Hi, the toy chain we make own-label toys for wants a remote control dancing robot for Christmas, for children of about five and up. They'd take around 200,000 a year, but they reopen the price every spring. I want robot and remote to leave our gate at about five dollars, boxed, without batteries, and still leave us something to give away in the next round.

The child holds an infrared remote with five keys: forward, back, left, right and dance. It should work from 5 m away. The robot has to look as if it's stepping, not just rolling like a car, and at full speed it should cover a metre of hard floor in 12 seconds. It plays sounds and lights up, its head moves as it dances, and its arms take different poses and keep them. Standing with its arms down, it must fit a space 240 mm high, 160 wide and 110 deep, including wherever the feet happen to stop. The whole set stays under 550 g with batteries in. The robot runs on 4.5 V from ordinary alkaline cells that any supermarket sells. A child mustn't get at the cells without a screwdriver, and the lid's screw mustn't get lost.

It has to pass EN 71-1. The part that usually catches us is the twist test, 0.34 N·m on an arm or a leg, so check that early. As you know, we mould plastics and assemble toys. Our toolroom makes moulds that open straight, and sliding cores have to be bought in. The line is seasonal staff with screwdrivers and cement, so nothing that needs a skilled fitter.

The designer's answer:

**Stepping without falling over**

The hard part is a robot that seems to walk, steers both ways and costs five dollars. A true walker lifts one foot. With boots 60 mm apart and 41 mm wide, its weight must first move 30 − 20.5 = 9.5 mm sideways. With the centre of mass at an estimated 85 mm, that is a 6° lean at every step, and it needs a mechanism of its own. A single motor with a castor that swings round in reverse is cheaper still, but it can't obey separate left and right keys.

So I keep both boots on the floor and put a motor and a driven wheel in each. Driven faster by turns they step, together they glide, and against each other they spin the robot. The motors also sit low.

The legs swing ±8° at the hips. If a boot were fixed to its leg, its two wheels, 47.5 mm apart, would differ in height by 47.5 × sin 8° = 6.6 mm. The sole clears the floor by only 1.5 mm, so the boot needs an ankle and something to keep it level. A link 18 mm behind each leg, 42 mm between eyes like the leg itself, makes a parallelogram that holds boot and torso upright without another motor.

The price also settles head and arms. A motor for each would add three motors and three gear trains. Instead, a crank on each hip forks over one end of an acetal rocker, whose stem rises into the head. One leg going back sends the other forward, and the head turns about 10° each way. The child poses the arms.

The body sinks as the legs part, by about 105 N·mm per radian. Two springs behind the rocker's beam give back 2 × 0.392 N/mm × (9.5 × 9/7 mm)² ≈ 117 N·mm per radian, so a wheel closing the stride doesn't have to lift the body.

**Cells and height**

4.5 V means three alkaline cells. C cells weigh about 65 g against 23 g for AA, and would take the set from 441 to about 567 g, over the limit. AAA cells hold less than half the charge of AA, and walking draws 0.7 A. Three AA cells stand side by side in the back, in a bay 55.6 mm long. That sets the torso's height. With a head tall enough for a face and a speaker, a hip at 72 mm and an ankle at 30 mm stay inside the 240 mm limit.

**A drive inside a boot**

I take the common 130 motor, at about 7,500 rpm and 0.55 mN·m under load. Four 10:30 stages give 81:1, so a 22 mm tyre turns at 93 rpm and runs at 0.107 m/s. The boots shift 23 mm against each other in a full step, which takes 0.55 s with the slower wheel at 65 mm/s. With three such stages, 27:1, and both wheels three times as fast, it would take 0.18 s, little more than the motors' 0.15 s ramp. Reaching 81:1 in three equal stages needs wheels of about 43 teeth, and the last would be over 11 mm in radius on an axle 11 mm high. It would scrape the floor. Four equal stages also let one compound gear serve six places.

The wheel gets 0.55 × 81 × 0.65 = 29 mN·m. Dragging the whole robot at a tenth of its 3.4 N weight, plus closing an unbalanced stride, takes about 0.5 N, or 6 mN·m. Grip is the nearer limit: about 1 N on one drive wheel gives roughly 0.7 N. A face ratchet between gear and wheel protects the teeth when a child holds the wheel. Its spring presses with 4.9 N at 4.6 mm radius on 45° teeth, so with friction it starts to slip near 34 mN·m, and passes the tips near 42 as the spring is squeezed further.

The motor lies across the boot. Its shaft is 38 mm over the ends, and with 1.5 mm walls that makes the boot 41 mm wide. The gear pins are pressed into a small gear case and end in the boot's inner half, so the boot is the gearbox housing and the drive can be run before the boot is closed. A skid, 0.6 mm off the floor and 13 mm behind the wheel, catches the robot when it rocks back.

**Hips, shoulders and a child's hands**

Each leg turns on a hollow 13 mm journal in a hip plate. The motor's leads and their plug pass through it, so they bend little as the leg swings. The two plates screw together into one case, which also holds the rocker's lower bearings and is screwed to the rear torso shell.

For the twist test the leg has a lug at 9.9 mm radius: 340 / 9.9 = 34 N on 2.4 × 7 mm, or 2 MPa. At the shoulder the swing stop is smaller. There 340 / 7.4 = 46 N bears on 1.6 × 1.56 mm, about 18 MPa, roughly half of what ABS stands. The lift stop bends a tongue 9 mm wide and 5.6 mm thick to 4.5 MPa. A 20 N push on the head puts 20 × 97.5 / 18 / 2 = 54 N in each link, or 5 MPa beside its upper eye. The 1.6 mm arm of the hip plate that holds the link is twisted harder, to 3 × 54 × 5.1 / (15 × 1.6²) ≈ 22 MPa. ABS yields in shear at about 23 MPa, so this arm must be thickened before release and the push then tested.

An arm weighs about 12 g and reaches 56 mm, so a pose needs under 8 mN·m. O-rings of 1.5 mm cord in 1.2 mm gaps give the friction, at the price of a washer.

**Making it**

At 200,000 a year the shells are injection moulded ABS, mostly 1.5 to 1.6 mm thick, split so that each half draws straight. Snap hooks would save screws but bring undercuts, which need sliding cores or openings in the shell, so the shells are screwed. Visor, dome and belly window are clear blue PC. Gears, wheels, links and rocker are acetal, which runs well on steel and ABS. Tyres are TPE, and the axles are headed from wire. Ankle discs, hip cranks, claws and shoulder pads each fit both sides of the robot.

Motors, speaker, lamps, switches, pins, O-rings and screws are bought. Soldering isn't work for seasonal staff, so the boards come loaded, motors, speaker, power switch, lamp boards and remote board have their leads on, and the cell contacts have their springs on. The main board stands behind the belly window. The infrared receiver's lens stands in the clear dome, above the crown. Head wires come down through the neck beside the stem, and plug widths differ except for the two motors'.

Each drive is built and run first, then its boot, leg, hip plate and crank. The head closes over the rocker, and both hip plates close round its stem. Head and legs then go into the rear torso shell as one unit, followed by arms, board and front shell. Afterwards a user opens only the battery doors, whose necked screws are meant to stay in them.

**Check**

- Size: met. 216 mm high (limit 240), about 140 wide with arms down (160), and 91 deep with the legs at their stops (110).
- Mass: met by estimate, 441 g with all five cells (limit 550).
- A metre in 12 s: met by calculation in the glide, 9.4 s; not yet shown in the step, 11.6 s. If each wheel rested in turn, stepping would take at least twice as long as gliding, about 19 s. So the controller lets the slower wheel run on at 65 mm/s, which gives 1000 / ((107 + 65) / 2) = 11.6 s, though a full step then takes 23 / (107 − 65) = 0.55 s and may look less like stepping. That leaves only 3% in hand on an estimated motor speed, so it is to be timed. If it comes out late, the slower wheel must run faster: at 75 mm/s a metre takes 11 s, but a full step 0.7 s.
- 4.5 V from supermarket cells: met, three AA.
- Looks as if it steps: to be tested. One boot gets up to 12 mm ahead of the other, but neither lifts.
- Five keys, sounds and lights, moving head: met, with five key switches, a speaker, four lamps and the head's 10° each way.
- Moulds that open straight: met.
- Work for seasonal staff: missed at four joints. Screwing, pressing and cementing suit them, but four leads have to be soldered to the cell terminals, two in the robot and two in the remote. The terminals' tabs are folded over to hold them, so before release a push-on joint has to be worked out that leaves them this hold. It adds to the price, as do the leads and springs that the suppliers solder on.
- Arms that keep their pose: to be tested, since O-ring friction varies.
- Twist of 0.34 N·m: the stops hold by calculation. The test itself and the rest of EN 71-1 are to be done.
- Range of 5 m: to be tested, above all from behind, as the receiver looks forward.
- Cells behind a screw that can't get lost: the screw is met. Its 2.2 mm thread can't drop through the door's 1.75 mm hole, but it was run in there and might be turned out again. That is to be tried, and if it happens the screw needs a retaining ring.
- Five dollars: not costed. Two motors only, hand-posed arms, a head driven by the legs and shared parts serve it. Parts, moulds, labour and box have to be priced before release; until then it's also open whether anything is left to give away in spring.

The model doesn't yet have the push-on joint for the cell terminals: in it those four leads are still soldered. Nor does it have the thicker arm on the hip plates.

I accept some weak spots. The set has 54 screws, which is a lot of labour. Moves are timed, with no sensor on the wheels, so straight running depends on matched motors and is checked on the line. The torque at which the ratchet slips depends on friction between its teeth, so it needs watching. Play in each leg's four pivots, about 0.6 mm together, would let the body pitch nearly 2°; its weight falls between leg and link and takes that up until someone pushes it. With 1.5 mm under the sole, carpet is out.

design.py (build123d, millimetres) builds the pieces and their assembly, and ends with product, the parts list, where each made piece names the folder of its shop programs. Its other words: bodies: what moves as one, the first standing still; joins: how the copies of a body hold; joints: a tree, each at 0 in the pose drawn; stops: copies that meet at the end of a range; loops: pins that close a linkage; couples: gears, screws, belts and cables; rolls: how it runs on the floor; springs: their two ends; cables: drawn only; order: each copy with the way it comes from, and how far; show: about six seconds of the product at work; along: threaded on before the wire is fixed; beside: lies by the product; yearly: how many are made in a year; spec: the ratings, loads, sizes and flows of such a product; drives: what moves each axis. Part 1 of 4:

FILE: design.py
"""Infrared dancing toy robot with its remote: two driven boots, parallelogram legs, a head that wags with the stride, posable arms."""

import math
from functools import cache

from build123d import *


# Half shells lie with their seam on XY and their draw along Z. Head, torso and arms have Y up and Z to the front;
# legs and boots are the right-hand ones, with X to the rear, Y up from the floor and Z toward the other leg.
# A corner of an outline is (x, y) or (x, y, radius).

# ---- Axes and pose
HEAD_HIGH = 169.5
SHOULDER_X, SHOULDER_HIGH = 37.5, 117.5
HIP_HIGH, ANKLE_HIGH = 72, 30
LEG_X, BOOT_X = 31, 30  # the seams of leg and boot
LINK_BACK, LINK_UP = 18, 1  # the leg link's pivots, from hip and ankle; the body's weight falls between leg and link and takes up their play
HORN, ROCKER_ARM = 9, 7  # lever arms of hip crank and rocker
HIP_SWING, ARM_SWING, ARM_LIFT = 8, 90, 45  # ranges
STRIDE = 5
NECK_TURN = math.degrees(math.asin(HORN * math.tan(math.radians(STRIDE)) / ROCKER_ARM))

# ---- Mouldings
WALL, LIMB_WALL, RIB = 1.6, 1.5, 1.1
DRAFT, FIT_DRAFT, SKIN_DRAFT = 0.7, 0.6, 1.5
GAP = 0.15  # round a piece that lies in another
GROOVE, GROOVE_DEEP = 1.2, 0.5
LIP, LIP_PLAY = 0.7, 0.1  # along the long seams the inner half of one shell's wall enters a rebate in the other's
LEAD_IN, RAMP_L = 0.4, 1.5  # chamfer of holes and pins, and length of the ramps on ribs
# Tapping screws: thread, length, pilot hole, boss, well, floor under the head
BODY_SCREW = dict(d=2.6, length=8, pilot=2.1, boss=5, well=5.4, floor=1.4)
LIMB_SCREW = dict(d=2.2, length=6.5, pilot=1.75, boss=4.4, well=4.7, floor=1.2)
REMOTE_SCREW = dict(LIMB_SCREW, floor=0.9)
LINK_SCREW = dict(LIMB_SCREW, washer=6.5)  # with a washer head
DOOR_SCREW = dict(LIMB_SCREW, length=9.5, floor=2, neck=(1.5, 3.5))  # captive: its thread is run through the door's pilot hole, in which the neck then turns free
NEST = 0.8  # a boss enters the end of its well by this much
BOARD_T, BOARD_HOLE = 1.2, 2.5

# ---- Head, from its middle
HEAD_A, HEAD_R = 57, 39  # half axes of the oval
VISOR = [(0, -17.6, 80), (38.7, -6.7, 1.2), (38, 17.7, 2), (28.3, 23, 1.5), (21.5, 15.2, 1), (0, 15.4, 200)]
LENS_T, LEDGE, LENS_ROOM, LENS_FLOOR, LENS_FOOT = 1.4, 1.5, 3.1, 4.4, 15  # lens, its ledge, front and back of the floor behind it, where that floor ends
VISOR_PEG, VISOR_PEGS = 1.8, [(s * x, y) for s in (1, -1) for x, y in ((35.3, -4.6), (31, 17.5))]
VISOR_SCREWS = [(0, 11), (0, -10.2)]
EYES = [(19.5, 2.5), (-19.5, 2.5)]
EYE_BOARD_Z, REFLECTOR_D = 25.5, 16
EYE_BOARD = [(5, -14, 1), (9, -3, 1), (24, -3, 1), (24, 8, 1), (9, 8, 1), (5, 14.8, 1)]
FACE_LINES = [[(20.3, -13.4), (21.2, -23, 30), (25.5, -33.6)], [(30, 32.2), (19, 19.2, 2)], [(39.5, 27), (33.6, 22)]]
CHEEK_CREASE = [(25.6, -11.4), (26.8, -21, 30), (31, -30.6)]
MOUTH = [(16.3, -24.6, 1.6), (19, -19.6, 1.6)]
CROWN = [(0, -28.6, 40), (12.8, -26.2, 4), (16, -15.5, 20), (23.6, 0, 14), (16, 15.5, 20), (12.8, 26.2, 4), (0, 28.6, 40)]  # seen from above
CROWN_PROUD, FLANGE, FLANGE_T, CROWN_LEDGE = 0.4, 1.8, 1.2, 20.3
CROWN_FOOT_HALF, CROWN_FOOT_Z = 7, 28.2  # half width and inner face of the flat feet on which the crown panel stands
LEDGE_RIBS, LEDGE_RIB_LOW = (-6, 0, 6), 16  # places and lower edge of the ribs under each ledge
DOME_D, DOME_TOP, DOME_BOARD_Y = 20, 46.5, 31
DOME_SCREWS = [(14.3, 0), (-14.3, 0)]
DOME_BOARD = [(17.5, -8, 3), (17.5, 8, 3)]
EAR_D, EAR_RIM, EAR_TOP, EAR_FLANGE = 30, 53.8, 58, 48.3
NECK_D, NECK_SPIGOT, NECK_SEAT, NECK_END = 28, 25, 131, 126.5  # the last two from the floor
NECK_LUG, NECK_LUG_TOP, NECK_NOTCH = 4, 128.2, 9.2  # the collar's lug stops the head at 12.5 degrees, just past the ends of the stride
HEAD_SCREWS = [(s * x, y) for s in (1, -1) for x, y in ((30, 25), (35, -20))]
HEAD_MEET = 9
SPEAKER_Y, SPEAKER_Z, GRILLE_D = -2, -32.5, 1.8
GRILLE = [(0, 1), (4.6, 6), (9.2, 12)]  # rings of holes: radius, count
PADDLE, PADDLE_Y = (10, 3.6, 6), -27  # the rocker's key in the head

# ---- Torso, heights from the floor
CELL_D, CELL_L, CELL_PITCH = 14.3, 50.3, 14.8  # AA cells (IEC LR6, 14.5 x 50.5 at most)
TORSO = [(0, 53.6), (9, 54.6), (18, 57.9), (26, 64), (32.5, 74), (35.9, 84), (36.8, 94), (36.3, 104), (34.4, 113), (30.6, 121.5), (26.3, 127.6), (20.5, 129.9), (11, 129.5), (0, 129.2)]
BACK = [(0, 57), (8.3, 57.7), (16.3, 60.5), (23.4, 65.8), (25.7, 75), (26, 85), (26, 94), (26, 103), (25.8, 111.5), (25.3, 119), (23.4, 124.3), (18.7, 126), (10, 126.2), (0, 126.2)]
CHEST_DEEP, BACK_DEEP, BELLY_HIGH = 28, 31, 97
BELLY = [(0, 79.6, 52), (26.6, 88.7, 2), (29.2, 97, 30), (28, 105.6, 2), (0, 113, 70)]
BELLY_LAMP_D, BELLY_LAMP_Z = 22, 17.5
CHEST_LINE = [(27.6, 119.2), (21.7, 119.2, 2), (17.7, 115.3, 2)]
PELVIS_LINE = [(31.5, 88.5), (24, 82, 5), (20.8, 69, 22), (12.5, 57.5)]
BELLY_NOTCH = [(29.6, BELLY_HIGH), (33, BELLY_HIGH)]
BELLY_SILL = [(0, 79.4, 40), (11.5, 81.3, 3), (16.5, 86.5)]  # a sunk step under the window
VENTS, VENT_Y, VENT_W = (21, 24, 27), (109.6, 114.2), 1.7
HIP_NOTCH = [(25.4, 50), (45, 50), (45, 78), (34.5, 78), (25.4, 70.8, 1)]
LINK_NOTCH = [*HIP_NOTCH[:3], (HIP_NOTCH[0][0], HIP_NOTCH[2][1], 1)]  # in the back it clears the link's eye too
COLLAR_D, COLLAR_FOOT = 29, 124.6
BIB = [(0, -21.5, 2), (13.2, -18.4, 1), (16, -12, 2), (16.4, -0.1)]  # seen from above
TORSO_SCREWS = [(s * x, y) for s in (1, -1) for x, y in ((27.2, 103), (CELL_PITCH / 2, 117.8), (CELL_PITCH / 2, 77.5))]
TORSO_MEET = 6
MAIN_BOARD, MAIN_BOARD_Y, MAIN_BOARD_Z = [(21.8, -14.6, 2), (21.8, 8, 1), (19.6, 10.2, 1), (19.6, 14.6, 1)], 99, 5
MAIN_SCREWS = [(18.7, 0), (-18.7, 0)]
# JST PH sockets on the main board: ways and place. Only the two motors have like plugs
SOCKETS = dict(face=(4, (-14, 10.8)), dome=(5, (13, 10.8)), right=(2, (-17, -10.8)), supply=(3, (-6, -10.8)), left=(2, (17, -10.8)))
SOCKET_PITCH, SOCKET_H, PLUG_H, LAMP_LEGS, WIRE_BEND = 2, 6, 8, 2.54, 3.6
EYE_PADS, DOME_PADS, REMOTE_PADS = [(-9.5, -0.5), (-6.5, -0.5)], [(x, -6.4) for x in (-3.6, -1.2, 1.2, 3.6)], [(-4, 32), (4, 32)]  # where wires are soldered
DOME_LAMP, BELLY_LAMP = (0, 3.6), (0, BELLY_HIGH - MAIN_BOARD_Y)
RECEIVER, RECEIVER_BODY, RECEIVER_LIFT = (0, -1.6), (5, 2.8, 7), 6  # place, size and stand-off, which lifts its lens 3 above the crown's rim
STEM_D, STEM_BEARING = 4, 115.5
ROCKER_BALL, ROCKER_BAR, FORK_PLAY = 4.6, 3.8, 0.12
ROCKER_FIN = [(3.5, 60.3), (3.5, 65), (1.5, 78)]  # stiffens the stem between the hip plates' bearings
HIP_WALL_X, SHOULDER_WALL_X, BULKHEAD, SHOULDER_WALL = 23.6, 22.8, 1.4, 2.2  # inner faces and thicknesses
# The body sinks as the legs part, by 105 N mm a radian of stride; two springs on the rocker's beam give back 117
STRIDE_SPRING = dict(wire=0.35, outer=4, active_coils=8, free_length=15)
BEAM_Y, BEAM_ARM, BEAM_W, BEAM_T, SPRING_PEG = 93.5, 9.5, 4.6, 2, 2.6
SWITCH_Y, SWITCH, SWITCH_TRAVEL, SWITCH_LEVER = 61.6, (10.5, 5.2, 5), 2.8, (2.8, 2.8, 4)

# ---- Hip plates. They meet in the middle of the torso and are screwed into one case, with X to the rear, Y up from the floor and Z to the left
HIP_PLATE_X = (16.6, 18.4, 25.7)  # both faces of the end wall, and the thrust face, from the middle
HIP_CASE, HIP_CASE_T = [(8, 58.2, 1), (11.5, 61.7, 1), (11.5, 83.7, 1.5)], 1.8
HIP_WINDOW = (69, 81.8)  # front and rear, for the leads and the torso's screw posts
HIP_CHIN, HIP_FLOOR = [(-13, 64.2), (-5, 61.2), (13, 61.2)], 10  # the end wall's lower edge, and the floor's reach
HIP_BOX_R, HIP_BOX_BACK, HIP_ARM_X = 8.6, 13.1, 24.1  # the block round the bearing, and the inner face of its arm
HIP_ARM = [(12, 63.7), (22.6, 69, 4), (22.6, 77.5, 4), (12, 80.3)]  # carries the link's upper pivot
HIP_STOP, HIP_STOP_R = 22, (8.7, 11.1)  # half angle and radii of the thigh's stop lug
HIP_SCREWS = [(-14.4, 65), (7.4, 86.6)]  # the driver passes the thigh
HIP_EAR, HIP_EAR_TOP, HIP_EAR_SCREW = (2.4, 4), 90.4, (15.5, 87.3)  # the ears by which the case is screwed into the torso

# ---- Cell bays
BAY_L, BAY_DEEP, BAY_FLOOR, DOOR_T, DOOR_LAP = 55.6, 16.3, 1.4, 1.3, 0.7
BAY_BACK = BAY_DEEP + BAY_FLOOR - BACK_DEEP  # the side of the torso's bay that faces the works
CONTACT_T, CONTACT_H, CONTACT_TAB, CONTACT_CLIP = 0.4, 11, (3, 5.4), 2.8  # the tab: width, and length before it is folded
CELL_SPRING = dict(wire=0.5, outer=5, active_coils=3, free_length=7, fitted_length=BAY_L - CELL_L - 2 * CONTACT_T)
LUG_W, LUG_OUT, LUG_T, TAB_W, TAB_T, TAB_OUT, DOOR_RIB = 8, 3.8, 4, 5, 1.9, 2, 5
# cells, lower end, outer face, the end with the door's tabs (1: upper), x of the door's screw
TORSO_BAY = dict(cells=3, foot=67, back=-BACK_DEEP, tabs=1, lug=11.5)
REMOTE_BAY = dict(cells=2, foot=7.5, back=-17, tabs=-1, lug=0)

# ---- Shoulder and left arm, from the middle of the ball
BALL_R, BALL_BAND, BALL_STEP = 12.2, 4.5, 0.5
STUB_D, STUB_BORE, STUB_FLANGE, STUB_FLANGE_T, STUB_LUG = 9, 4, 12.6, 1.7, (5, 8.6)
FRICTION_CORD, FRICTION_GAP = 1.5, 1.2  # O-rings and the room that they are squeezed into
TONGUE_T, TONGUE_W, RING_D, PAD_WALL = 2.8, 9, 12, 2.4  # of each pad half
PAD = [(4.5, 7.6), (9.5, 7.6), (15, 4.8), (19.3, -0.8), (20.5, -6), (17, -10), (11, -11.3), (6.3, -10), (3, -5), (2.5, 2)]
PAD_DEEP = 8
PAD_LINE = [(13.8, 1.8), (16.6, -1.4)]
UPPER_ARM = [(19.8, -1), (23.7, -2.3), (27, -5.7), (30, -11.5), (31.7, -18), (30.9, -23.2), (27.5, -25.6), (19.5, -27.3), (12.6, -28.2), (9.4, -26.6), (6.5, -22), (4.6, -16.6), (4.6, -12.8), (8.3, -10.4), (12.8, -7), (16.5, -3)]
FOREARM = [(24, -20.5), (29.3, -24.5), (31.4, -30.5), (32.1, -37.5), (31.3, -43), (28.8, -46.5), (23.5, -46.9), (19, -45.9), (16.4, -43.8), (12.8, -43), (9.9, -39.6), (9.2, -36), (11.4, -31), (13.2, -26.5), (16.5, -21.5)]
UPPER_ARM_DEEP, FOREARM_DEEP = 12, 11.3
ARM_STRIPE = [(22.6, -6.6), (28.4, -12, 10), (28.9, -21.2)]
WRIST_MARK = [(29.4, -29.8, 0.8), (35, -29.5), (35, -37.3), (29.9, -37, 0.8)]
ARM_SCREW, HAND_SCREW = (18.5, -17.5), (22.5, -37.5)
FINGER = [(22.5, -33.3), (26.4, -36), (28.3, -42), (27.3, -47), (23, -51.2), (17.6, -53.6), (16.8, -52.4), (19.3, -48.6), (20.2, -44), (18.4, -38), (19.2, -34.8)]
THUMB = [(19, -34.8), (20.5, -38.5), (16.5, -39.8), (13.2, -42.5), (10.2, -46.3), (8.7, -46.8), (8.4, -44.5), (10, -39.3), (14, -35.8)]
FINGER_TOP = [(22.5, -34.4), (25.3, -36.5), (26, -41.5), (24.8, -45.7), (22.4, -48.9), (20.7, -50.4), (20.6, -50), (22, -47.8), (22.3, -43.5), (19.6, -38), (20.1, -35.5)]
THUMB_TOP = [(18.6, -36.2), (19.1, -37.4), (15.6, -38.4), (12.4, -41), (10.8, -43.2), (10.4, -43.7), (10.4, -43), (11.8, -40.3), (14.7, -37.4)]
FINGER_T = 4.2

# ---- Leg
THIGH_R, THIGH_OUT, THIGH_IN = 13.3, 13.7, 5.2
# rows: height, inner side, outer side, front, rear, fullness
SHIN = [(12, 24.5, 22.5, 27.5, 27, 4), (23, 24.4, 22.4, 27, 26.5, 3.8), (31, 23.6, 21.6, 25.3, 25, 3.2), (38, 21.6, 19.2, 21.8, 22.3, 2.7), (45, 18.6, 16, 16.8, 18.5, 2.4), (50, 15.7, 13.8, 12, 15.3, 2.3), (54.5, 11.3, 10.8, 8, 11.8, 2.2)]
KNEE = [(44, 12.5, 12, 10.6, 13, 2.4), (54, 12.6, 12.1, 10.8, 13, 2.4), (62, 12.3, 11.5, 10.4, 12.8, 2.3), (70, 10, 9.5, 8.5, 12.2, 2.1)]
GROIN = [(THIGH_IN, 90), (THIGH_IN, 61.3, 1), (14, 54.3), (30, 54.3), (30, 90)]  # (z, y): clear of the torso
SKIRT = [(-32, 5), (32, 5), (32, 37.5), (16, 37.5, 2), (11.8, 16, 4), (-11.3, 15.3, 4), (-17.5, 26.5, 9), (-25, 30.3), (-32, 30.3)]
INSTEP_NOTCH = (10.5, 31.8)
SHIN_PLATE, SHIN_PLATE_PROUD = [(11.5, 29), (7.5, 43.6, 4.5)], 0.6
KNEE_TAB, KNEE_TAB_PROUD = [(5.5, 48), (3.5, 53.6, 1)], 0.8
KNEE_SIDE, KNEE_SIDE_PROUD = [(5, 48), (3, 57.5, 1.5)], 0.5
SHIN_SLOTS = [[(-7.5, 47.6), (-13, 37.8)], [(-3.2, 46.5), (-6.8, 40.3)]]
THIGH_SCREW, THIGH_WELL, THIGH_SEAT = (-9, HIP_HIGH), 8.6, 2
SHIN_SCREWS, SHIN_MEET = [(-15.8, 39), (10, 43.5)], NEST
JOURNAL_D, JOURNAL_BORE = 13, 9.4  # the motor's plug passes through
CRANK_SCREW, DOG_W, DOG_L = (0, -3.8), 4, 2.5  # two dogs of the crank lie in notches of the journal
CRANK_X, CRANK_D, PRONG, PRONG_END = (13.7, 16.5), 16, 4, 5
PLUG_WINDOW = (3.4, -1.2, 4.2)  # in the crank: half width, foot and top
LINK_T, LINK_W, LINK_EYE, LINK_POST_D, LINK_PIN, LINK_PIN_L = 3, 7, 8.6, 5, 3, 16  # a post carries the upper eye, a steel pin the lower
DISC_D, DISC_SEAT, DISC_TILT = 18, 23, 10
ANKLE_PIN, DISC_PEG, DISC_FLAT = 6, 3.2, 1
RUN, GLUE = 0.2, 0.12  # play of a moulded bearing and of a cemented seat

# ---- Boot and its drive
BOOT = [(0, -1), (14, -1), (26, -1), (34, 0.8), (36.3, 11), (34.6, 22), (29.5, 29.8), (19, 34.5), (7, 37), (-4, 36), (-13, 32), (-23, 26.6), (-32, 23.8), (-39.3, 18), (-42.8, 10.5), (-42, 3.3), (-35.5, -0.6), (-24, -1), (-12, -1)]
BOOT_SIDE = [(0, 7.5), (8, 7.5), (16, 7.6), (20, 8.8), (21.3, 12.5), (20.7, 17), (18, 20), (12.5, 21.8), (5.5, 22.4), (-2, 22.2), (-7.5, 21.4), (-11.5, 20.2), (-13.6, 18.2), (-14.8, 15.3), (-15.2, 12), (-14.8, 9.4), (-13.4, 7.9), (-10, 7.5), (-5, 7.5)]
BOOT_HALF, SOLE, SOLE_T = 20.5, 1.5, 1.2
SKID, SKID_HALF = [(31.9, 2.2), (32.1, 0.6, 0.4), (33.3, 0.6, 0.4), (33.5, 2.2)], 5  # under the heel; it catches the robot when it rocks back
WELT = [(-42.4, 11.7), (-32, 13.5, 22), (-20, 21.5)]
BOOT_SCREWS, BOOT_MEET = [(-37.3, 7.2), (27.3, 25), (7.5, 30)], 3
ANKLE_BOSS = (15.5, 20)
MODULE, PINION_TEETH, WHEEL_TEETH, SHIFT, BACKLASH = 0.5, 10, 30, 0.3, 0.1
CENTRES = MODULE * (PINION_TEETH + WHEEL_TEETH) / 2 - 0.05  # under load the play on the pins opens it by 0.2
AXLE, TRAIN_ANGLES = (20, 11), (115, 212, 180, 180)  # from the axle up the train to the motor
GEAR_W, PINION_W, GEAR_STEP, GEAR_PLAY = 2.5, 3.6, 3.1, 0.15
COMPOUND_WEB, OUTPUT_WEB, IDLER_HUB = 1.4, 1.3, 0.4  # the gears' webs, and how far the idler's hub stands out; these sunk faces take the gates
LAST_GEAR_Z, MOTOR_Z, CASE_Z, CASE_T = 5.3, 9.5, -0.4, 1.3
CASE_SCREWS = [(1.5, 24.6), (2.3, 5.6)]
PIN_D, PIN_SEAT, PRESS, GEAR_PIN_L, IDLER_PIN_L = 2, 2.1, 0.04, 18, 20
PIN_GRIP, PIN_LAND = 0.03, 2.5  # a gear pin's seat is this tight, for this length, under a wider guide
IDLER, IDLER_D, IDLER_W = (-27.5, 4.5), 9, 10
TYRE_D, TYRE_BORE, RIM_D, TYRE_Z = 22, 16.4, 17, (-9.5, -1.5)
RATCHET_TEETH, RATCHET_D, RATCHET_Z = 12, (7.2, 11.2), (4, 4.7)
AXLE_Z, AXLE_COLLAR = (-14, 13), (4.2, 0.8)
CLUTCH_SEAT = -1
CLUTCH_SPRING = dict(wire=0.5, outer=4, active_coils=6, free_length=9, fitted_length=7)  # slips at 30 to 35 mN m
SPEAKER_D, SPEAKER_H = 28, 5
MOTOR_D, MOTOR_FLATS, MOTOR_L, MOTOR_CAP, MOTOR_TABS = 20.1, 15.1, 25, 5, 3  # size 130
MOTOR_BOSS, MOTOR_TAIL, MOTOR_SHAFT = (6.1, 1.6), (10, 2.3), (9.4, 3.6)  # its bosses at front and back, and how far the shaft stands out there
PINION_Z = MOTOR_Z + 5

# ---- Remote: X across, Y toward its nose, Z toward the keys. It is as large as its two AA cells need
REMOTE_HEAD = [(0, 53), (12, 53.6), (21.5, 57), (27.3, 64), (29.4, 73), (28.4, 81.5), (25.3, 88.3), (20.3, 93.6), (11.5, 97), (0, 97.8)]
REMOTE_FACE = [(0, 65), (7, 65.3), (12, 66.8), (15.5, 70), (16.8, 74), (16.3, 78.5), (14.3, 82), (11, 84.6), (6, 86), (0, 86.4)]
HANDLE = [(0, 0), (9, 0.3), (16.5, 2.4), (21.2, 7.5), (23.2, 16), (23.5, 26), (22.8, 36), (21, 44.5), (19.3, 52), (19, 61), (17.5, 70), (10, 74.5), (0, 75)]
HANDLE_FACE = [(0, 11), (2.5, 11.2), (4.5, 12), (6, 14.5), (6.8, 20), (7, 27), (6.9, 36), (6.6, 44), (6.2, 52), (6, 58), (5.3, 62), (3, 63.6), (0, 64)]
HANDLE_BACK = [(0, 3.3), (8, 3.5), (14, 4.8), (16.6, 8.8), (17.2, 17), (17.2, 26), (17.2, 36), (17, 44.5), (16.8, 52), (16.7, 60.5), (15.3, 68), (9, 71.8), (0, 72.3)]
REMOTE_DEEP = dict(head=13, handle=11, back=15)
GRIP = [(26, 55), (18.5, 51), (9, 39, 25), (9.6, 17, 18), (19, 7.6), (26, 5)]
GRIP_RIBS, GRIP_RIB_W = [(16.3, 20), (13, 29), (15.5, 38)], 2.6  # where each begins
REMOTE_EAR = [(33, 61), (26.8, 64.5), (25.2, 73.5, 20), (26.8, 82.5), (33, 86)]
REMOTE_NOSE = [(11, 93.2, 3), (15.5, 100)]
TRIM_BAND = (0.9, 4.4)
REMOTE_LINES = [[(15.5, 87), (19.8, 91.5)], [(22.6, 82.8), (25.6, 85)], [(18, 60.5), (18.3, 57)]]
REMOTE_CHIN = [(23.3, 63.2), (12, 59.5, 50)]
SMALL_KEY = [(-9, -3.6, 2.2), (9, -3.6, 2.2), (0, 8, 2.2)]
LARGE_KEY = [(-12, -4, 2.4), (12, -4, 2.4), (0, 8.6, 2.8)]
ROUND_KEY_D = 9.6
# name, place, turn
KEYS = [("Small key", (0, 81.8), 0), ("Small key", (0, 70.6), 180), ("Large key", (-15.3, 75.7), 90), ("Large key", (15.3, 75.7), -90), ("Round key", (0, 42.8), 0)]
KEY_STOP, KEY_PROUD, KEY_FLANGE = 9.2, 1.2, 0.9
KEY_FOOT = KEY_STOP - KEY_FLANGE - 0.4  # free play under the guide, so that no key is held down
TACT_W, TACT_H, TACT_BODY, TACT_BUTTON, TACT_TRAVEL = 6, 4.3, 3.5, 3.5, 0.25
REMOTE_BOARD_Z = 2.4
REMOTE_BOARD = [(7, 30, 1), (7, 57, 1), (16, 58.5, 2), (22, 63, 2), (22.5, 80, 5), (15.5, 91.3, 3), (6, 93.4, 2)]
REMOTE_SCREWS = [(s * x, y) for s in (1, -1) for x, y in ((12.3, 88.6), (18.7, 63.8), (CELL_PITCH / 2, 15.6))]
REMOTE_BOARD_SCREWS = [(x, y) for x, y in REMOTE_SCREWS if y > REMOTE_BOARD[0][1]]
PILOT_LAMP, EMITTER_Y = (0, 91), 93.8


# ======== Outlines and bodies

def both_sides(half):
    """A closed outline from its right half."""
    return [*half, *((-p[0], *p[1:]) for p in reversed(half) if p[0])]


def flipped(points):
    return [(-p[0], *p[1:]) for p in points]


def rect(x0, x1, y0, y1, r=0):
    return [(x0, y0, r), (x1, y0, r), (x1, y1, r), (x0, y1, r)]


def polar(at, length, angle):
    return at[0] + length * math.cos(math.radians(angle)), at[1] + length * math.sin(math.radians(angle))


def corners(points):
    """Each corner of a closed outline: its place, the ways in and out, the outward normal, its radius, and whether it is convex."""
    flat = [Vector(p[0], p[1]) for p in points]
    sense = math.copysign(1, sum(a.cross(b).Z for a, b in zip(flat, flat[1:] + flat[:1])))
    for k, here in enumerate(flat):
        a, b = (here - flat[k - 1]).normalized(), (flat[(k + 1) % len(flat)] - here).normalized()
        yield here, a, b, (a + b).normalized().cross(Vector(0, 0, sense)), (*points[k], 0)[2], math.copysign(1, a.cross(b).Z * sense)


def outline(points, grow=0, z=0):
    """Lines and corner radii through the points, moved outward by grow."""
    turns = []
    for here, a, b, out, r, convex in corners(points):
        half = math.radians(a.get_angle(b)) / 2
        here, r = here + out * (grow / math.cos(half)) + Vector(0, 0, z), r and max(r + convex * grow, 0.1)
        run = r * math.tan(half)
        turns.append((here - a * run, here - out * (convex * r * (1 / math.cos(half) - 1)), here + b * run, r))
    edges = []
    for (start, middle, end, r), following in zip(turns, turns[1:] + turns[:1]):
        if r:
            edges.append(Edge.make_three_point_arc(start, middle, end))
        edges.append(Edge.make_line(end, following[0]))
    return Wire(edges)


def stroke(path, width, ends=0.45):
    """The outline of a line of that width along an open path."""
    flat, left, right = [Vector(p[0], p[1]) for p in path], [], []
    for k, here in enumerate(flat):
        ways = [(q - p).normalized() for p, q in zip(flat[max(k - 1, 0):k + 1], flat[max(k - 1, 0) + 1:k + 2])]
        way = (ways[0] + ways[-1]).normalized()
        side, r = way.cross(Vector(0, 0, width / 2 / way.dot(ways[0]))), (*path[k], 0)[2]
        bend = math.copysign(width / 2, ways[0].cross(ways[-1]).Z)
        for row, s in ((left, 1), (right, -1)):
            row.append((here.X + s * side.X, here.Y + s * side.Y, ends * width if len(ways) == 1 else r and r + s * bend))
    return left + right[::-1]


def prism(points, tip, root, grow=0, draft=DRAFT):
    """A rib or pocket along Z: the outline at its tip, wider by the draft at its root."""
    if not draft:
        return Solid.extrude(Face(outline(points, grow, tip)), (0, 0, root - tip))
    return Solid.make_loft([outline(points, grow, tip), outline(points, grow + abs(root - tip) * math.tan(math.radians(draft)), root)], ruled=True)


def peg(at, d, tip, root, draft=DRAFT):
    """A boss or core pin along Z: d at its tip, wider by the draft at its root."""
    long, base = abs(root - tip), Plane((*at, tip), x_dir=(0.6, 0.8, 0), z_dir=(0, 0, root - tip))
    return Solid.make_cone(d / 2, d / 2 + long * math.tan(math.radians(draft)), long, base) if draft else Solid.make_cylinder(d / 2, long, base)


def turned(profile):
    """A body of revolution about Z from (radius, z) corners."""
    return Solid.revolve(Plane.XZ * Face(outline(profile)), 360, Axis.Z)


def beyond(side, level=0):
    """All that lies across the seam from the half on that side."""
    return prism(rect(-150, 150, -150, 200), level, level - side * 80, draft=0)


def quarter(n, count):
    """Points at even steps along a quarter of a superellipse, from (1, 0) to (0, 1); n = 2 is round, more is fuller."""
    fine = [(math.cos(t) ** (2 / n), math.sin(t) ** (2 / n)) for t in (math.pi / 2 * (k / 400) for k in range(400))] + [(0, 1)]
    run = [0]
    for a, b in zip(fine, fine[1:]):
        run.append(run[-1] + math.dist(a, b))
    for step in range(count + 1):
        k = min(sum(r <= run[-1] * step / count for r in run) - 1, 399)
        part = (run[-1] * step / count - run[k]) / (run[k + 1] - run[k])
        yield tuple(a + (b - a) * part for a, b in zip(fine[k], fine[k + 1]))


def shrunk(points, share, middle=None):
    middle = middle or [sum(p[k] for p in points) / len(points) for k in (0, 1)]
    return [tuple(m + (v - m) * share for v, m in zip(p, middle)) for p in points]


def pillow(rim, top, deep, n, inset, side, calm=0):
    """A smooth half body that swells from its rim on the seam to a flat top, sunk all over by inset. It runs a little past the seam.
    With calm, the rim's dents die out toward the top."""
    rims = [here - out * inset for here, _, _, out, _, _ in corners(rim)]
    tops = [here - out * (inset * min(1.5 / math.dist(p, q), 0.6) * (math.dist(top[0], top[len(top) // 2]) > 8)) for (here, _, _, out, _, _), p, q in zip(corners(top), rim, top)]
    spots = [0]
    for a, b in zip(rim, rim[1:] + rim[:1]):
        spots.append(spots[-1] + math.dist(a, b) ** 0.7)
    steps, lean = list(quarter(n, 10)), math.tan(math.radians(SKIN_DRAFT))
    sections = []
    for share, rise in [(1, -steps[1][1]), *steps[:-1], (steps[-2][0] / 4, 1)]:
        z = rise * (deep - inset)
        points = [t + (r - t) * (share * (1 - lean * z / (r - t).length)) + Vector(0, 0, side * z) for r, t in zip(rims, tops)]
        for _ in range(calm):
            points = [p + (a + b - p * 2) * (0.4 * (1 - share ** 3)) for a, p, b in zip(points[-1:] + points[:-1], points, points[1:] + points[:1])]
        sections.append(Wire([Edge.make_spline(points, periodic=True, parameters=spots)]))
    return Solid.make_loft(sections)


def sleeve(rows, inset, side):
    """A smooth half limb along Y through rows (height, inner side, outer side, front, rear, fullness), sunk by inset. It runs a little past the seam."""
    sections, lean = [], math.tan(math.radians(SKIN_DRAFT))
    for k, (y, *sizes, n) in enumerate(rows):
        a, b = rows[max(k - 1, 0)], rows[min(k + 1, len(rows) - 1)]
        inner, outer, front, rear = (v - inset * math.hypot(1, (b[i] - a[i]) / (b[0] - a[0])) for i, v in enumerate(sizes, 1))
        y += inset / 2 * ((k == len(rows) - 1) - (k == 0))
        deep, steps = inner if side > 0 else outer, list(quarter(n, 8))
        steps = [(1, -steps[1][1]), *steps]
        arch = [(-share * (front - lean * rise * deep), rise) for share, rise in steps] + [(share * (rear - lean * rise * deep), rise) for share, rise in steps[-2::-1]]
        points = [Vector(x, y, side * rise * deep) for x, rise in arch]
        sections.append(Wire([Edge.make_spline(points, parameters=list(range(len(points)))), Edge.make_line(points[-1], points[0])]))
    return Solid.make_loft(sections)


def joined(*bodies):
    return bodies[0].fuse(*bodies[1:])


def common(a, b):
    return Part(a.intersect(b).solids())


def less(a, *others):
    rest = a.cut(*others)
    return Part(rest.solids())


def well_post(at, meet, way, screw, long=45):
    """The tube round a screw's well, which opens toward way; the boss of the other half meets it at meet."""
    return peg(at, screw["well"] + 2 * RIB, meet - way * NEST, meet + way * long)


def well_holes(at, meet, way, screw, long=45):
    seat = meet + way * screw["floor"]
    return [peg(at, screw["well"], seat, meet + way * long), peg(at, screw["d"] + 0.3, seat + way, meet - way, 0), peg(at, screw["boss"] + 0.15, meet, meet - way * 2 * NEST, 0)]


def boss_post(at, meet, way, screw, long=35):
    return peg(at, screw["boss"], meet, meet - way * long)


def pilot_hole(at, meet, way, screw, deep=None):
    deep = deep or screw["length"] - screw["floor"] + 1.2
    r = screw["pilot"] / 2 + 0.03
    return Pos(*at, meet) * Rot(90 - 90 * way, 0, 0) * turned([(0, -deep), (r - deep * math.tan(math.radians(FIT_DRAFT)), -deep), (r, -0.4), (r + 0.4, 0), (r + 0.4, 0.1), (0, 0.1)])


def bore(d, deep):
    """A moulded bearing from z = 0 downward, with a lead-in."""
    r = d / 2
    return turned([(0, -deep - 0.1), (r - deep * math.tan(math.radians(FIT_DRAFT)), -deep - 0.1), (r, -0.3), (r + 0.3, 0), (r + 0.3, 0.1), (0, 0.1)])


def pin_hole(at, d, mouth, floor):
    """A blind hole for a pin or axle: d at its floor, with a lead-in at its mouth."""
    deep, way = abs(mouth - floor), math.copysign(1, mouth - floor)
    wide = d / 2 + deep * math.tan(math.radians(FIT_DRAFT))
    return Pos(*at, mouth) * Rot(90 - 90 * way, 0, 0) * turned([(0, -deep), (d / 2, -deep), (wide, -LEAD_IN), (wide + LEAD_IN, 0), (wide + LEAD_IN, 0.1), (0, 0.1)])


def seam_plan(skin, start, end):
    """A skin's outline on the seam, drawn out along Z."""
    return joined(*(Solid.extrude(Pos(0, 0, start) * face, (0, 0, end - start)) for face in skin.intersect(Plane.XY).faces()))


def past_lip(skin, wall, side):
    """All that lies across the seam, but for the lip."""
    return less(beyond(side), seam_plan(skin((wall + LIP_PLAY) / 2, side), side, -side * LIP))


def rebate(skin, wall, side):
    """Room for the other half's lip."""
    return seam_plan(skin((wall - LIP_PLAY) / 2, side), -side, side * (LIP + LIP_PLAY))


def height(skin, at, side):
    """How far that side of a skin lies from the seam there."""
    return max(side * hit.Z for hit, _ in skin.find_intersection_points(Axis((*at, 0), (0, 0, side))))


def cored(at, meet, way, screw, skin):
    """A pilot hole that runs on to the wall under its boss."""
    return pilot_hole(at, meet, way, screw, min(height(skin, polar(at, screw["pilot"] / 2, turn), -way) for turn in (45, 135, 225, 315)) + way * meet - 0.2)


def engraved(outlines, floor, side):
    """What is cut from a skin to sink the outlines down to the floor."""
    return [less(prism(points, side * 0.6, side * 60, draft=0), floor) for points in outlines]


def grooves(paths, skin, side, crowd=1):
    """V cutters for panel lines: each path is laid along Z onto the skin. crowd = 2 suits one that starts on the steep by the seam."""
    cutters = []
    for path in paths:
        line = Wire([edge for edge in outline([*path, (200, 300)]).edges() if edge.length < 90])
        count = max(round(line.length / 0.9), 3)
        hits = [max(skin.find_intersection_points(Axis(line @ ((k / count) ** crowd) + Vector(0, 0, side * 60), (0, 0, -side))), key=lambda hit: side * hit[0].Z) for k in range(count + 1)]
        sections = []
        for k, (here, out) in enumerate(hits):
            wide = (hits[min(k + 1, count)][0] - hits[max(k - 1, 0)][0]).cross(out).normalized() * (0.7 * GROOVE)
            sections.append((here - out * GROOVE_DEEP, here + out * (0.4 * GROOVE_DEEP) + wide, here + out * (0.4 * GROOVE_DEEP) - wide))
        rails = [Edge.make_spline(list(points), parameters=list(range(count + 1))) for points in zip(*sections)]
        faces = [Face.make_surface_from_curves(rails[k - 1], rails[k]) for k in range(3)] + [Face(Wire.make_polygon(sections[k])) for k in (0, -1)]
        cutters.append(Solid(Shell(faces)).fix())
    return cutters


def pair(points):
    return [points, flipped(points)]


UPRIGHT = Location(Plane((0, 0, 0), x_dir=(1, 0, 0), z_dir=(0, 1, 0)))  # a plan view, raised along Y


def across(x, y):
    """From (x, y) on the seam, Z runs outward along X; X runs to the rear."""
    return Location(Plane((x, y, 0), x_dir=(0, 0, -1), z_dir=(1, 0, 0)))


# ======== Head

@cache
def head_skin(inset, seam=180):
    """The oval, sunk by inset; its ends lie under the ear caps."""
    a, r, end = HEAD_A - inset, HEAD_R - inset, 14
    arc = Edge.make_ellipse(a, r, start_angle=end, end_angle=180 - end)
    right, left = arc @ 0, arc @ 1
    profile = Face(Wire([arc, *Wire.make_polygon([left, (left.X, 0), (right.X, 0), right], close=False).edges()]))
    return Solid.revolve(profile.rotate(Axis.X, seam), 360, Axis.X)


def head_half_skin(inset, side):
    return head_skin(inset, -90 * side)


def neck(d, end):
    return UPRIGHT * peg((0, 0), d, end - HEAD_HIGH, -HEAD_R + 8, 0)


def head_openings():
    """For the ear caps and the crown panel."""
    ears = [Rot(0, 90 * s, 0) * peg((0, 0), EAR_D + 2 * GAP, EAR_FLANGE + 0.5, HEAD_A + 3, 0) for s in (1, -1)]
    return [*ears, UPRIGHT * prism(both_sides(CROWN), 22, HEAD_R + 3, GAP, 0)]


@cache
def head_inside(side):
    return joined(head_half_skin(WALL / 2, side), beyond(side))


def head_half(side):
    wide, high, _ = (size / 2 + 0.05 for size in PADDLE)
    socket = rect(-wide, wide, PADDLE_Y - high, PADDLE_Y + high)
    ledge = rect(-CROWN_FOOT_HALF - LEAD_IN, CROWN_FOOT_HALF + LEAD_IN, CROWN_LEDGE - RIB, CROWN_LEDGE)
    ledge_ribs = [rect(x - RIB / 2, x + RIB / 2, LEDGE_RIB_LOW, CROWN_LEDGE - RIB / 2) for x in LEDGE_RIBS]
    with BuildPart() as half:
        add([head_half_skin(0, side), neck(NECK_D, NECK_SEAT), neck(NECK_SPIGOT, NECK_END)])
        add([head_half_skin(WALL, side), neck(NECK_SPIGOT - 2 * WALL, NECK_END - 1), *head_openings()], mode=Mode.SUBTRACT)
        add([beyond(side), rebate(head_half_skin, WALL, side)] if side > 0 else past_lip(head_half_skin, WALL, side), mode=Mode.SUBTRACT)
        # a ribbed ledge under the crown panel, ribs behind the ear caps, and a socket for the rocker's key
        add([common(prism(points, side * 27, side * 36), head_inside(side)) for points in (ledge, *ledge_ribs)])
        add([common(prism(rect(s * (EAR_FLANGE - 5), s * (EAR_FLANGE - 0.3), -RIB / 2, RIB / 2), side * 9, side * 30), head_inside(side)) for s in (1, -1)])
        add(common(less(prism(socket, 0, side * 35, RIB + 0.2), prism(socket, side * 3.1, -side, 0, 0), prism(socket, side * 35, side * 3, -0.4)), head_inside(side)))
        add(UPRIGHT * peg((0, 0), STEM_D + 0.1, PADDLE_Y - 5, PADDLE_Y, 0), mode=Mode.SUBTRACT)
    return half.part


def lens_recess(points, skin, grow, deep):
    """A pocket under that outline, down to deep below the skin."""
    return less(prism(points, LENS_FOOT + (grow < RIB) * 1.2, 60, grow), skin(deep))


def face_skin(inset):
    return head_half_skin(inset, 1)


def reflector(at, grow):
    """The cone round an eye's lamp, and the tube that stands on the eye board."""
    r, foot = 3.05 + grow, EYE_BOARD_Z - (grow == 0)
    return Pos(*at) * turned([(0, foot), (r, foot), (r + 0.05, EYE_BOARD_Z + 3 - grow / 2), (REFLECTOR_D / 2 + 1.3 * grow + 3.2, EYE_BOARD_Z + 11), (0, EYE_BOARD_Z + 11)])


def make_head_front():
    visor = both_sides(VISOR)
    with BuildPart() as shell:
        add(head_half(1))
        add(common(lens_recess(visor, face_skin, RIB + 0.1, LENS_FLOOR), face_skin(WALL / 2)))  # floor behind the visor
        add([common(reflector(at, RIB), face_skin(LENS_ROOM + 0.6)) for at in EYES])
        add([common(boss_post(at, HEAD_MEET, -1, BODY_SCREW), face_skin(WALL / 2)) for at in HEAD_SCREWS])
        add(lens_recess(visor, face_skin, 0, LENS_T), mode=Mode.SUBTRACT)
        add(lens_recess(visor, face_skin, -LEDGE, LENS_ROOM), mode=Mode.SUBTRACT)
        add([common(reflector(at, 0), face_skin(LENS_ROOM - 0.5)) for at in EYES], mode=Mode.SUBTRACT)
        add([peg(at, LIMB_SCREW["boss"] + 0.3, EYE_BOARD_Z, HEAD_R) for at in VISOR_SCREWS], mode=Mode.SUBTRACT)
        add([peg(at, VISOR_PEG + 0.2, LENS_FOOT, HEAD_R) for at in VISOR_PEGS], mode=Mode.SUBTRACT)
        add([cored(at, HEAD_MEET, -1, BODY_SCREW, face_skin(WALL)) for at in HEAD_SCREWS], mode=Mode.SUBTRACT)
        cheek, brow, temple = FACE_LINES
        mouth = [(0.15, MOUTH[0][1]), *both_sides(MOUTH), (-0.15, MOUTH[0][1])]
        add(grooves([*pair(cheek), *pair(CHEEK_CREASE), *pair(temple), [*brow, *flipped(brow[::-1])], mouth], face_skin(0), 1), mode=Mode.SUBTRACT)
    return shell.part


def grille():
    return [polar((0, SPEAKER_Y), r, 360 * k / count) for r, count in GRILLE for k in range(count)]


def make_head_rear():
    at = (0, SPEAKER_Y)
    with BuildPart() as shell:
        add(head_half(-1))
        add([common(well_post(p, HEAD_MEET, -1, BODY_SCREW), head_inside(-1)) for p in HEAD_SCREWS])
        add(common(less(peg(at, SPEAKER_D + 2.5, SPEAKER_Z + 2, -HEAD_R), peg(at, SPEAKER_D + 0.2, SPEAKER_Z, 0), peg(at, SPEAKER_D - 3, -HEAD_R - 1, 0)), head_inside(-1)))  # speaker seat
        for p in HEAD_SCREWS:
            add(well_holes(p, HEAD_MEET, -1, BODY_SCREW), mode=Mode.SUBTRACT)
        add([peg(p, GRILLE_D, SPEAKER_Z - 1, -HEAD_R - 1, 0) for p in grille()], mode=Mode.SUBTRACT)
        add(Pos(0, -HEAD_HIGH) * prism(rect(-NECK_NOTCH / 2, NECK_NOTCH / 2, COLLAR_FOOT, NECK_LUG_TOP + 0.4, 0.3), -1, -NECK_D / 2, draft=0), mode=Mode.SUBTRACT)
    return shell.part


def lens(points, skin, proud):
    return less(common(prism(points, 3, 60, draft=0), skin(-proud)), skin(LENS_T))


def make_visor():
    with BuildPart() as visor:
        add(lens(both_sides(VISOR), face_skin, 0.1))
        add([common(peg(at, LIMB_SCREW["boss"], EYE_BOARD_Z, HEAD_R), face_skin(0.6)) for at in VISOR_SCREWS])
        add([less(common(peg(at, VISOR_PEG, LENS_FOOT, HEAD_R), face_skin(0.6)), face_skin(LENS_FLOOR + 0.3)) for at in VISOR_PEGS])
        add([pilot_hole(at, EYE_BOARD_Z, -1, LIMB_SCREW, 9.5) for at in VISOR_SCREWS], mode=Mode.SUBTRACT)
    return visor.part


def crown_plan(grow):
    return UPRIGHT * prism(both_sides(CROWN), HEAD_R + 1, 15, grow - 0.15)


def make_crown_panel():
    seat = DOME_BOARD_Y + FLANGE_T
    feet = [UPRIGHT * prism(rect(-CROWN_FOOT_HALF, CROWN_FOOT_HALF, s * CROWN_FOOT_Z, s * HEAD_R), CROWN_LEDGE, DOME_BOARD_Y) for s in (1, -1)]
    with BuildPart() as crown:
        add([common(crown_plan(0), head_skin(-CROWN_PROUD)), common(crown_plan(FLANGE), head_skin(WALL + 0.1))])
        add(less(head_skin(WALL + 0.1 + FLANGE_T), *feet), mode=Mode.SUBTRACT)
        add(common(crown_plan(-RIB), head_skin(LIMB_WALL - CROWN_PROUD)), mode=Mode.SUBTRACT)
        add(common(UPRIGHT * joined(peg((0, 0), DOME_D + 2.5, seat, HEAD_R + 1), *(boss_post(at, DOME_BOARD_Y, -1, LIMB_SCREW, 9) for at in DOME_SCREWS)), head_skin(0.3)))
        add([UPRIGHT * peg((0, 0), DOME_D + 0.2, HEAD_R + 1, seat - 2), *(UPRIGHT * pilot_hole(at, DOME_BOARD_Y, -1, LIMB_SCREW, 6) for at in DOME_SCREWS)], mode=Mode.SUBTRACT)
    return crown.part


def make_dome():
    r, high = DOME_D / 2, DOME_TOP - DOME_BOARD_Y
    with BuildPart() as dome:
        add(turned([(r - 1.25, 0), (r + 1.4, 0), (r + 1.4, FLANGE_T), (r + 0.05, FLANGE_T), (r - 0.15, high, r - 0.6), (0, high), (0, high - 1.3), (r - 1.45, high - 1.3, r - 1.9)]))
    return dome.part


def make_ear_cap():
    r, rim, top = EAR_D / 2, EAR_RIM - EAR_FLANGE, EAR_TOP - EAR_FLANGE
    with BuildPart() as cap:
        add(turned([(0, top), (5.5, top, 21), (r - 0.1, rim + 0.9, 1.5), (r, FLANGE_T), (r + 1.5, FLANGE_T), (r + 1.5, 0), (r - 1.4, 0), (r - 1.5, rim - 0.1, 0.5), (5.2, top - 1.5, 19.5), (0, top - 1.5)]))
    return cap.part


def leg_places(at, count=2):
    return [(at[0] + (k - (count - 1) / 2) * LAMP_LEGS, at[1]) for k in range(count)]


def bare_board(points, screws, legs=()):
    with BuildPart() as board:
        with BuildSketch():
            add(Face(outline(both_sides(points))))
            with Locations(*screws):
                Circle(BOARD_HOLE / 2, mode=Mode.SUBTRACT)
            for at in legs:
                with Locations(at):
                    Circle(0.45, mode=Mode.SUBTRACT)
        extrude(amount=BOARD_T)
    return board.part


def make_eye_board():
    return bare_board(EYE_BOARD, VISOR_SCREWS, [leg for at in EYES for leg in leg_places(at)])


def make_dome_board():
    return bare_board(DOME_BOARD, DOME_SCREWS, [*leg_places(DOME_LAMP), *leg_places(RECEIVER, 3)])


# ======== Cell bays

def cell_places(bay):
    return [(k - (bay["cells"] - 1) / 2) * CELL_PITCH for k in range(bay["cells"])]


def bay_plan(bay):
    half = bay["cells"] * CELL_PITCH / 2
    return rect(-half, half, bay["foot"], bay["foot"] + BAY_L, 0.3)


def bay_end(bay, way, past=0):
    return bay["foot"] + BAY_L / 2 + way * (BAY_L / 2 + past)


def door_screw(bay):
    return bay["lug"], bay_end(bay, -bay["tabs"], LUG_OUT)


def door_plan(bay):
    half = bay["cells"] * CELL_PITCH / 2 + DOOR_LAP
    return rect(-half, half, *sorted((bay_end(bay, bay["tabs"]), bay_end(bay, -bay["tabs"], DOOR_LAP))), 0.6)


def door_lug(bay, start=-0.6):
    (x, y), way = door_screw(bay), -bay["tabs"]
    root, end = bay_end(bay, way, start), y + way * (LUG_W / 2 - 0.4)
    return [(x - LUG_W / 2, root), (x + LUG_W / 2, root), (x + LUG_W / 2, end, 3.6), (x - LUG_W / 2, end, 3.6)]


def door_tabs(bay, start, end, play=0):
    ys = sorted(bay_end(bay, bay["tabs"], past) for past in (start, end))
    return [rect(x + (CELL_PITCH - TAB_W) / 2 - play, x + (CELL_PITCH + TAB_W) / 2 + play, *ys) for x in cell_places(bay)[:-1]]


def bay_terminals(bay):
    """Where the two ends of the row of cells lie, plus first: x, and which end of the bay."""
    xs = cell_places(bay)
    return [(xs[0], -1), (xs[-1], 1 if bay["cells"] % 2 else -1)]


def minus_ends(bay):
    return [1 - 2 * (k % 2) for k in range(bay["cells"])]


def bay_bridges(bay):
    return [(x + CELL_PITCH / 2, way) for x, way in zip(cell_places(bay)[:-1], minus_ends(bay))]


def contact_half(cells):
    return cells * CELL_PITCH / 2 - 0.6


def contact_clips(bay):
    """An angle on the floor guides each edge of a contact; its tabs, folded over behind the floor, keep it down."""
    plates, floor, slot = [(*at, 1) for at in bay_terminals(bay)] + [(*at, 2) for at in bay_bridges(bay)], bay["back"] + BAY_DEEP, CONTACT_T + GAP
    angle = [(0.1, -0.3), (0.8, -0.3), (0.8, slot + 1), (-1, slot + 1), (-1, slot), (0.1, slot)]
    return [prism([(x + s * (contact_half(cells) + a), bay_end(bay, way, -b)) for a, b in angle], floor - CONTACT_CLIP, floor + 1, draft=0) for x, way, cells in plates for s in (1, -1)]


def bay_walls(bay):
    back, seat = bay["back"], bay["back"] + LUG_T
    boss = stroke([(bay["lug"], bay_end(bay, -bay["tabs"], past)) for past in (0, LUG_OUT + DOOR_SCREW["boss"] / 2)], DOOR_SCREW["boss"], 0.3)
    return joined(prism(bay_plan(bay), back + BAY_DEEP + BAY_FLOOR, back, 1.5), prism(door_lug(bay), seat + 1.4, back, 1.4), prism(boss, seat + DOOR_SCREW["length"] + 0.5, seat))

def bay_hollows(bay):
    back, floor, seat = bay["back"], bay["back"] + BAY_DEEP, bay["back"] + LUG_T
    ribs = [prism(rect(x - 0.5, x + 0.5, bay_end(bay, -1, -9), bay_end(bay, 1, -9)), floor - 3.6, floor + 1) for x in (x + CELL_PITCH / 2 for x in cell_places(bay)[:-1])]
    half = CONTACT_TAB[0] / 2 + 0.5
    slots = [prism(rect(x - half, x + half, *sorted((bay_end(bay, way, 0.05), bay_end(bay, way, -1.1)))), floor + 3, floor - 0.5, draft=0) for x in cell_places(bay) for way in (1, -1)]
    return [less(prism(bay_plan(bay), floor, back - 1), *ribs, *contact_clips(bay)), prism(door_plan(bay), back + DOOR_T, back - 1, GAP, 0), prism(door_lug(bay), seat, back - 1, GAP), pilot_hole(door_screw(bay), seat, -1, DOOR_SCREW), *slots]


def tab_windows(bay):
    return [prism(points, bay["back"] + WALL + 0.02, 1) for points in door_tabs(bay, 0.02, TAB_OUT + 0.5, 0.3)]


def door(bay):
    """Its outer face lies on the back of the bay. Ribs between the cells run from its tabs to a cross rib, from which the lug stands out."""
    back, inner, way, reach = bay["back"], bay["back"] + DOOR_T - 0.1, bay["tabs"], bay["cells"] * CELL_PITCH / 2 - 2
    ledge, seat = back + WALL + 0.2, back + LUG_T - DOOR_SCREW["floor"]
    with BuildPart() as lid:
        add(prism(door_plan(bay), back, back + DOOR_T, draft=0))
        add([prism(points, inner, ledge + TAB_T, draft=0) for points in door_tabs(bay, -1.3, 0)])
        add([prism(points, ledge, ledge + TAB_T, draft=0) for points in door_tabs(bay, -0.5, TAB_OUT)])
        add([prism(rect(x + (CELL_PITCH - RIB) / 2, x + (CELL_PITCH + RIB) / 2, bay_end(bay, -1, -0.7), bay_end(bay, 1, -0.7)), back + DOOR_RIB, inner) for x in cell_places(bay)[:-1]])
        add(prism(rect(-reach, reach, *sorted(bay_end(bay, -way, past) for past in (-0.1, -1.3))), inner, back + LUG_T, draft=0))
        add(prism(door_lug(bay), back, back + LUG_T, draft=0))
        add([peg(door_screw(bay), DOOR_SCREW["well"], seat, back - 1), peg(door_screw(bay), DOOR_SCREW["pilot"], back, back + LUG_T + 1, 0)], mode=Mode.SUBTRACT)
        add([prism(rect(-9, 9, y - 0.5, y + 0.5, 0.4), back + 0.3, back - 1, draft=0) for y in (bay_end(bay, -way, -past) for past in (6, 8.5, 11))], mode=Mode.SUBTRACT)  # thumb grip
    return lid.part


def contact_outline(cells, long=CONTACT_TAB[1]):
    """The flat blank, with a tab behind each cell."""
    half, wide, x = contact_half(cells), CONTACT_TAB[0], (cells - 1) * CELL_PITCH / 2
    tab = [(x - wide / 2, 0, 0.3), (x - wide / 2, -long)] * (cells > 1) + [(x + wide / 2, -long), (x + wide / 2, 0, 0.3)]
    return both_sides([*tab, (half, 0, 0.6), (half, CONTACT_H, 1)])


def contact_blank(cells, long=CONTACT_TAB[1]):
    with BuildPart() as blank:
        extrude(Face(outline(contact_outline(cells, long))), CONTACT_T, dir=(0, 0, 1))
    return blank.part


def contact(cells):
    """As fitted: the tabs pass through the bay's floor and are folded flat on its back, where a terminal takes its wire."""
    t, (wide, long), straight = CONTACT_T, CONTACT_TAB, BAY_FLOOR - 2 * CONTACT_T
    end = long - straight + t * (1 - 0.75 * math.pi)
    fold = [(-straight, 0), (-straight, t), (-BAY_FLOOR, t, t), (-BAY_FLOOR, end), (-BAY_FLOOR - t, end), (-BAY_FLOOR - t, 0, 2 * t)]
    with BuildPart() as plate:
        add(contact_blank(cells, straight))
        for x in cell_places(dict(cells=cells)):
            extrude(Plane.YZ.offset(x) * Face(outline(fold)), wide / 2, both=True)
    return plate.part


def make_cell_terminal():
    return contact(1)


def make_cell_bridge():
    return contact(2)


def coil(spring):
    with BuildPart() as tube:
        with BuildSketch():
            Circle(spring["outer"] / 2)
            Circle(spring["outer"] / 2 - spring["wire"], mode=Mode.SUBTRACT)
        extrude(amount=spring["fitted_length"])
    return tube.part


def make_cell_spring():
    return coil(CELL_SPRING)


# ======== Torso

@cache
def torso_skin(inset, side):
    rim = both_sides(TORSO)
    if side > 0:
        return pillow(rim, shrunk(rim, 0.05, (0, BELLY_HIGH)), CHEST_DEEP, 2.5, inset, 1)
    return pillow(rim, both_sides(BACK), BACK_DEEP, 2.2, inset, -1)


def chest_skin(inset):
    return torso_skin(inset, 1)


@cache
def torso_inside(side):
    return joined(torso_skin(WALL / 2, side), beyond(side))


def left_and_right(body):
    return [body, body.mirror(Plane.YZ)]


def torso_openings(side):
    """For the shoulder balls, the thighs, the hip plates and the collar."""
    ball = across(SHOULDER_X, SHOULDER_HIGH) * Solid.make_sphere(BALL_R + 0.3, angle1=-72, angle2=72).rotate(Axis.Z, 90)
    thigh = across(0, HIP_HIGH) * peg((0, 0), 2 * THIGH_R + 1, HIP_NOTCH[0][0] + 0.05, 42, 0)
    notch = prism(HIP_NOTCH if side > 0 else LINK_NOTCH, side * 35, -2 * side, -0.4)
    plate = prism(rect(HIP_ARM_X - 0.2, 27, 50, HIP_HIGH + (HIP_BOX_R if side < 0 else -6)), -HIP_ARM[1][0] - 0.7 if side < 0 else 5, -2 * side)
    bib = UPRIGHT * prism(both_sides([*BIB[:-1], (BIB[-1][0] + 0.05, 1 if side > 0 else -GAP)]), 117, NECK_SEAT + 3, GAP, 0)
    return [*left_and_right(ball), *left_and_right(thigh), *left_and_right(notch), *left_and_right(plate), UPRIGHT * peg((0, 0), COLLAR_D + 2 * GAP, COLLAR_FOOT, NECK_SEAT + 2, 0), bib]


def hip_slots():
    """The hip plates slide into the rear bulkheads."""
    return left_and_right(prism(rect(HIP_PLATE_X[1] - 1, 27, HIP_HIGH - HIP_BOX_R - GAP, HIP_HIGH + HIP_BOX_R + GAP), BAY_BACK, 2))


def ramp(x, way, low, high, side):
    """The lead-in on the tip of a rib whose face at x looks that way."""
    return UPRIGHT * prism([(x - 1.2 * way * LEAD_IN, 0.2 * side * RAMP_L), (x + way * LEAD_IN, 0.2 * side * RAMP_L), (x + way * LEAD_IN, -2 * side * RAMP_L)], low, high, draft=0)


def torso_half(side):
    def rib(x0, x1, y0, y1, tip=0):
        return common(prism(rect(x0, x1, y0, y1), side * tip, side * 35), torso_skin(WALL / 2, side))

    bearing, shelf, seat, stub = 3.6 - 0.3 * side, HIP_PLATE_X[1] + 0.25, HIP_BOX_R + GAP, (STUB_D + RUN) / 2
    with BuildPart() as half:
        add(torso_skin(0, side))
        add([torso_skin(WALL, side), beyond(side) if side > 0 else past_lip(torso_skin, WALL, side)], mode=Mode.SUBTRACT)
        # bulkheads for hips and shoulders, and the rocker's upper bearing
        add(left_and_right(rib(HIP_WALL_X, HIP_WALL_X + BULKHEAD - 0.1, 55, 86)))
        add(left_and_right(rib(SHOULDER_WALL_X, SHOULDER_WALL_X + SHOULDER_WALL, VENT_Y[1] + 0.8 if side > 0 else VENT_Y[0], 135)))
        add(rib(-bearing, bearing, STEM_BEARING, STEM_BEARING + BULKHEAD))
        if side > 0:
            add(less(rebate(torso_skin, WALL, side), seam_plan(torso_skin(WALL + 0.2, side), -2, 2)), mode=Mode.SUBTRACT)
            add(left_and_right(across(0, HIP_HIGH) * peg((0, 0), 2 * seat, HIP_WALL_X - 3, HIP_WALL_X + 3, 0)), mode=Mode.SUBTRACT)
        else:
            # a shelf carries each hip plate and keeps it from spreading; a rib roofs the link's eye
            add(left_and_right(rib(shelf, HIP_WALL_X + 0.5, HIP_HIGH - seat - 1.3, HIP_HIGH - seat + 0.3)))
            add(left_and_right(rib(HIP_WALL_X + 0.5, 40, HIP_HIGH + seat + 0.6, HIP_HIGH + seat + 0.6 + RIB, 11.5)))
            add(hip_slots(), mode=Mode.SUBTRACT)
            add(left_and_right(ramp(shelf, -1, HIP_HIGH - seat - 1.5, HIP_HIGH - seat + 1, side)), mode=Mode.SUBTRACT)
        add(torso_openings(side), mode=Mode.SUBTRACT)
        # the shoulders' seats; their chamfer and ramps squeeze the O-ring as the arm goes in
        saddle = turned([(0, -0.5), (stub + LEAD_IN + 0.5, -0.5), (stub, LEAD_IN), (stub, 3), (0, 3)])
        add(left_and_right(across(SHOULDER_WALL_X, SHOULDER_HIGH) * saddle), mode=Mode.SUBTRACT)
        for x, way in ((SHOULDER_WALL_X, -1), (SHOULDER_WALL_X + SHOULDER_WALL, 1)):
            add(left_and_right(ramp(x, way, SHOULDER_HIGH - 8.5, SHOULDER_HIGH + 7.5, side)), mode=Mode.SUBTRACT)
        add(UPRIGHT * peg((0, 0), STEM_D + RUN, STEM_BEARING - 2, STEM_BEARING + 3, 0), mode=Mode.SUBTRACT)
    return half.part


def belly_lamp(grow):
    return Pos(0, BELLY_HIGH) * turned([(0, BELLY_LAMP_Z - (grow == 0)), (3.4 + 1.3 * grow, BELLY_LAMP_Z - (grow == 0)), (3.4 + 1.3 * grow, BELLY_LAMP_Z + 0.6), (BELLY_LAMP_D / 2 + 1.5 * grow + 2, BELLY_LAMP_Z + 10), (0, BELLY_LAMP_Z + 10)])


def vents():
    return [prism(stroke([(x, VENT_Y[0]), (x, VENT_Y[1])], VENT_W - 0.2), 26, 8) for x in VENTS]
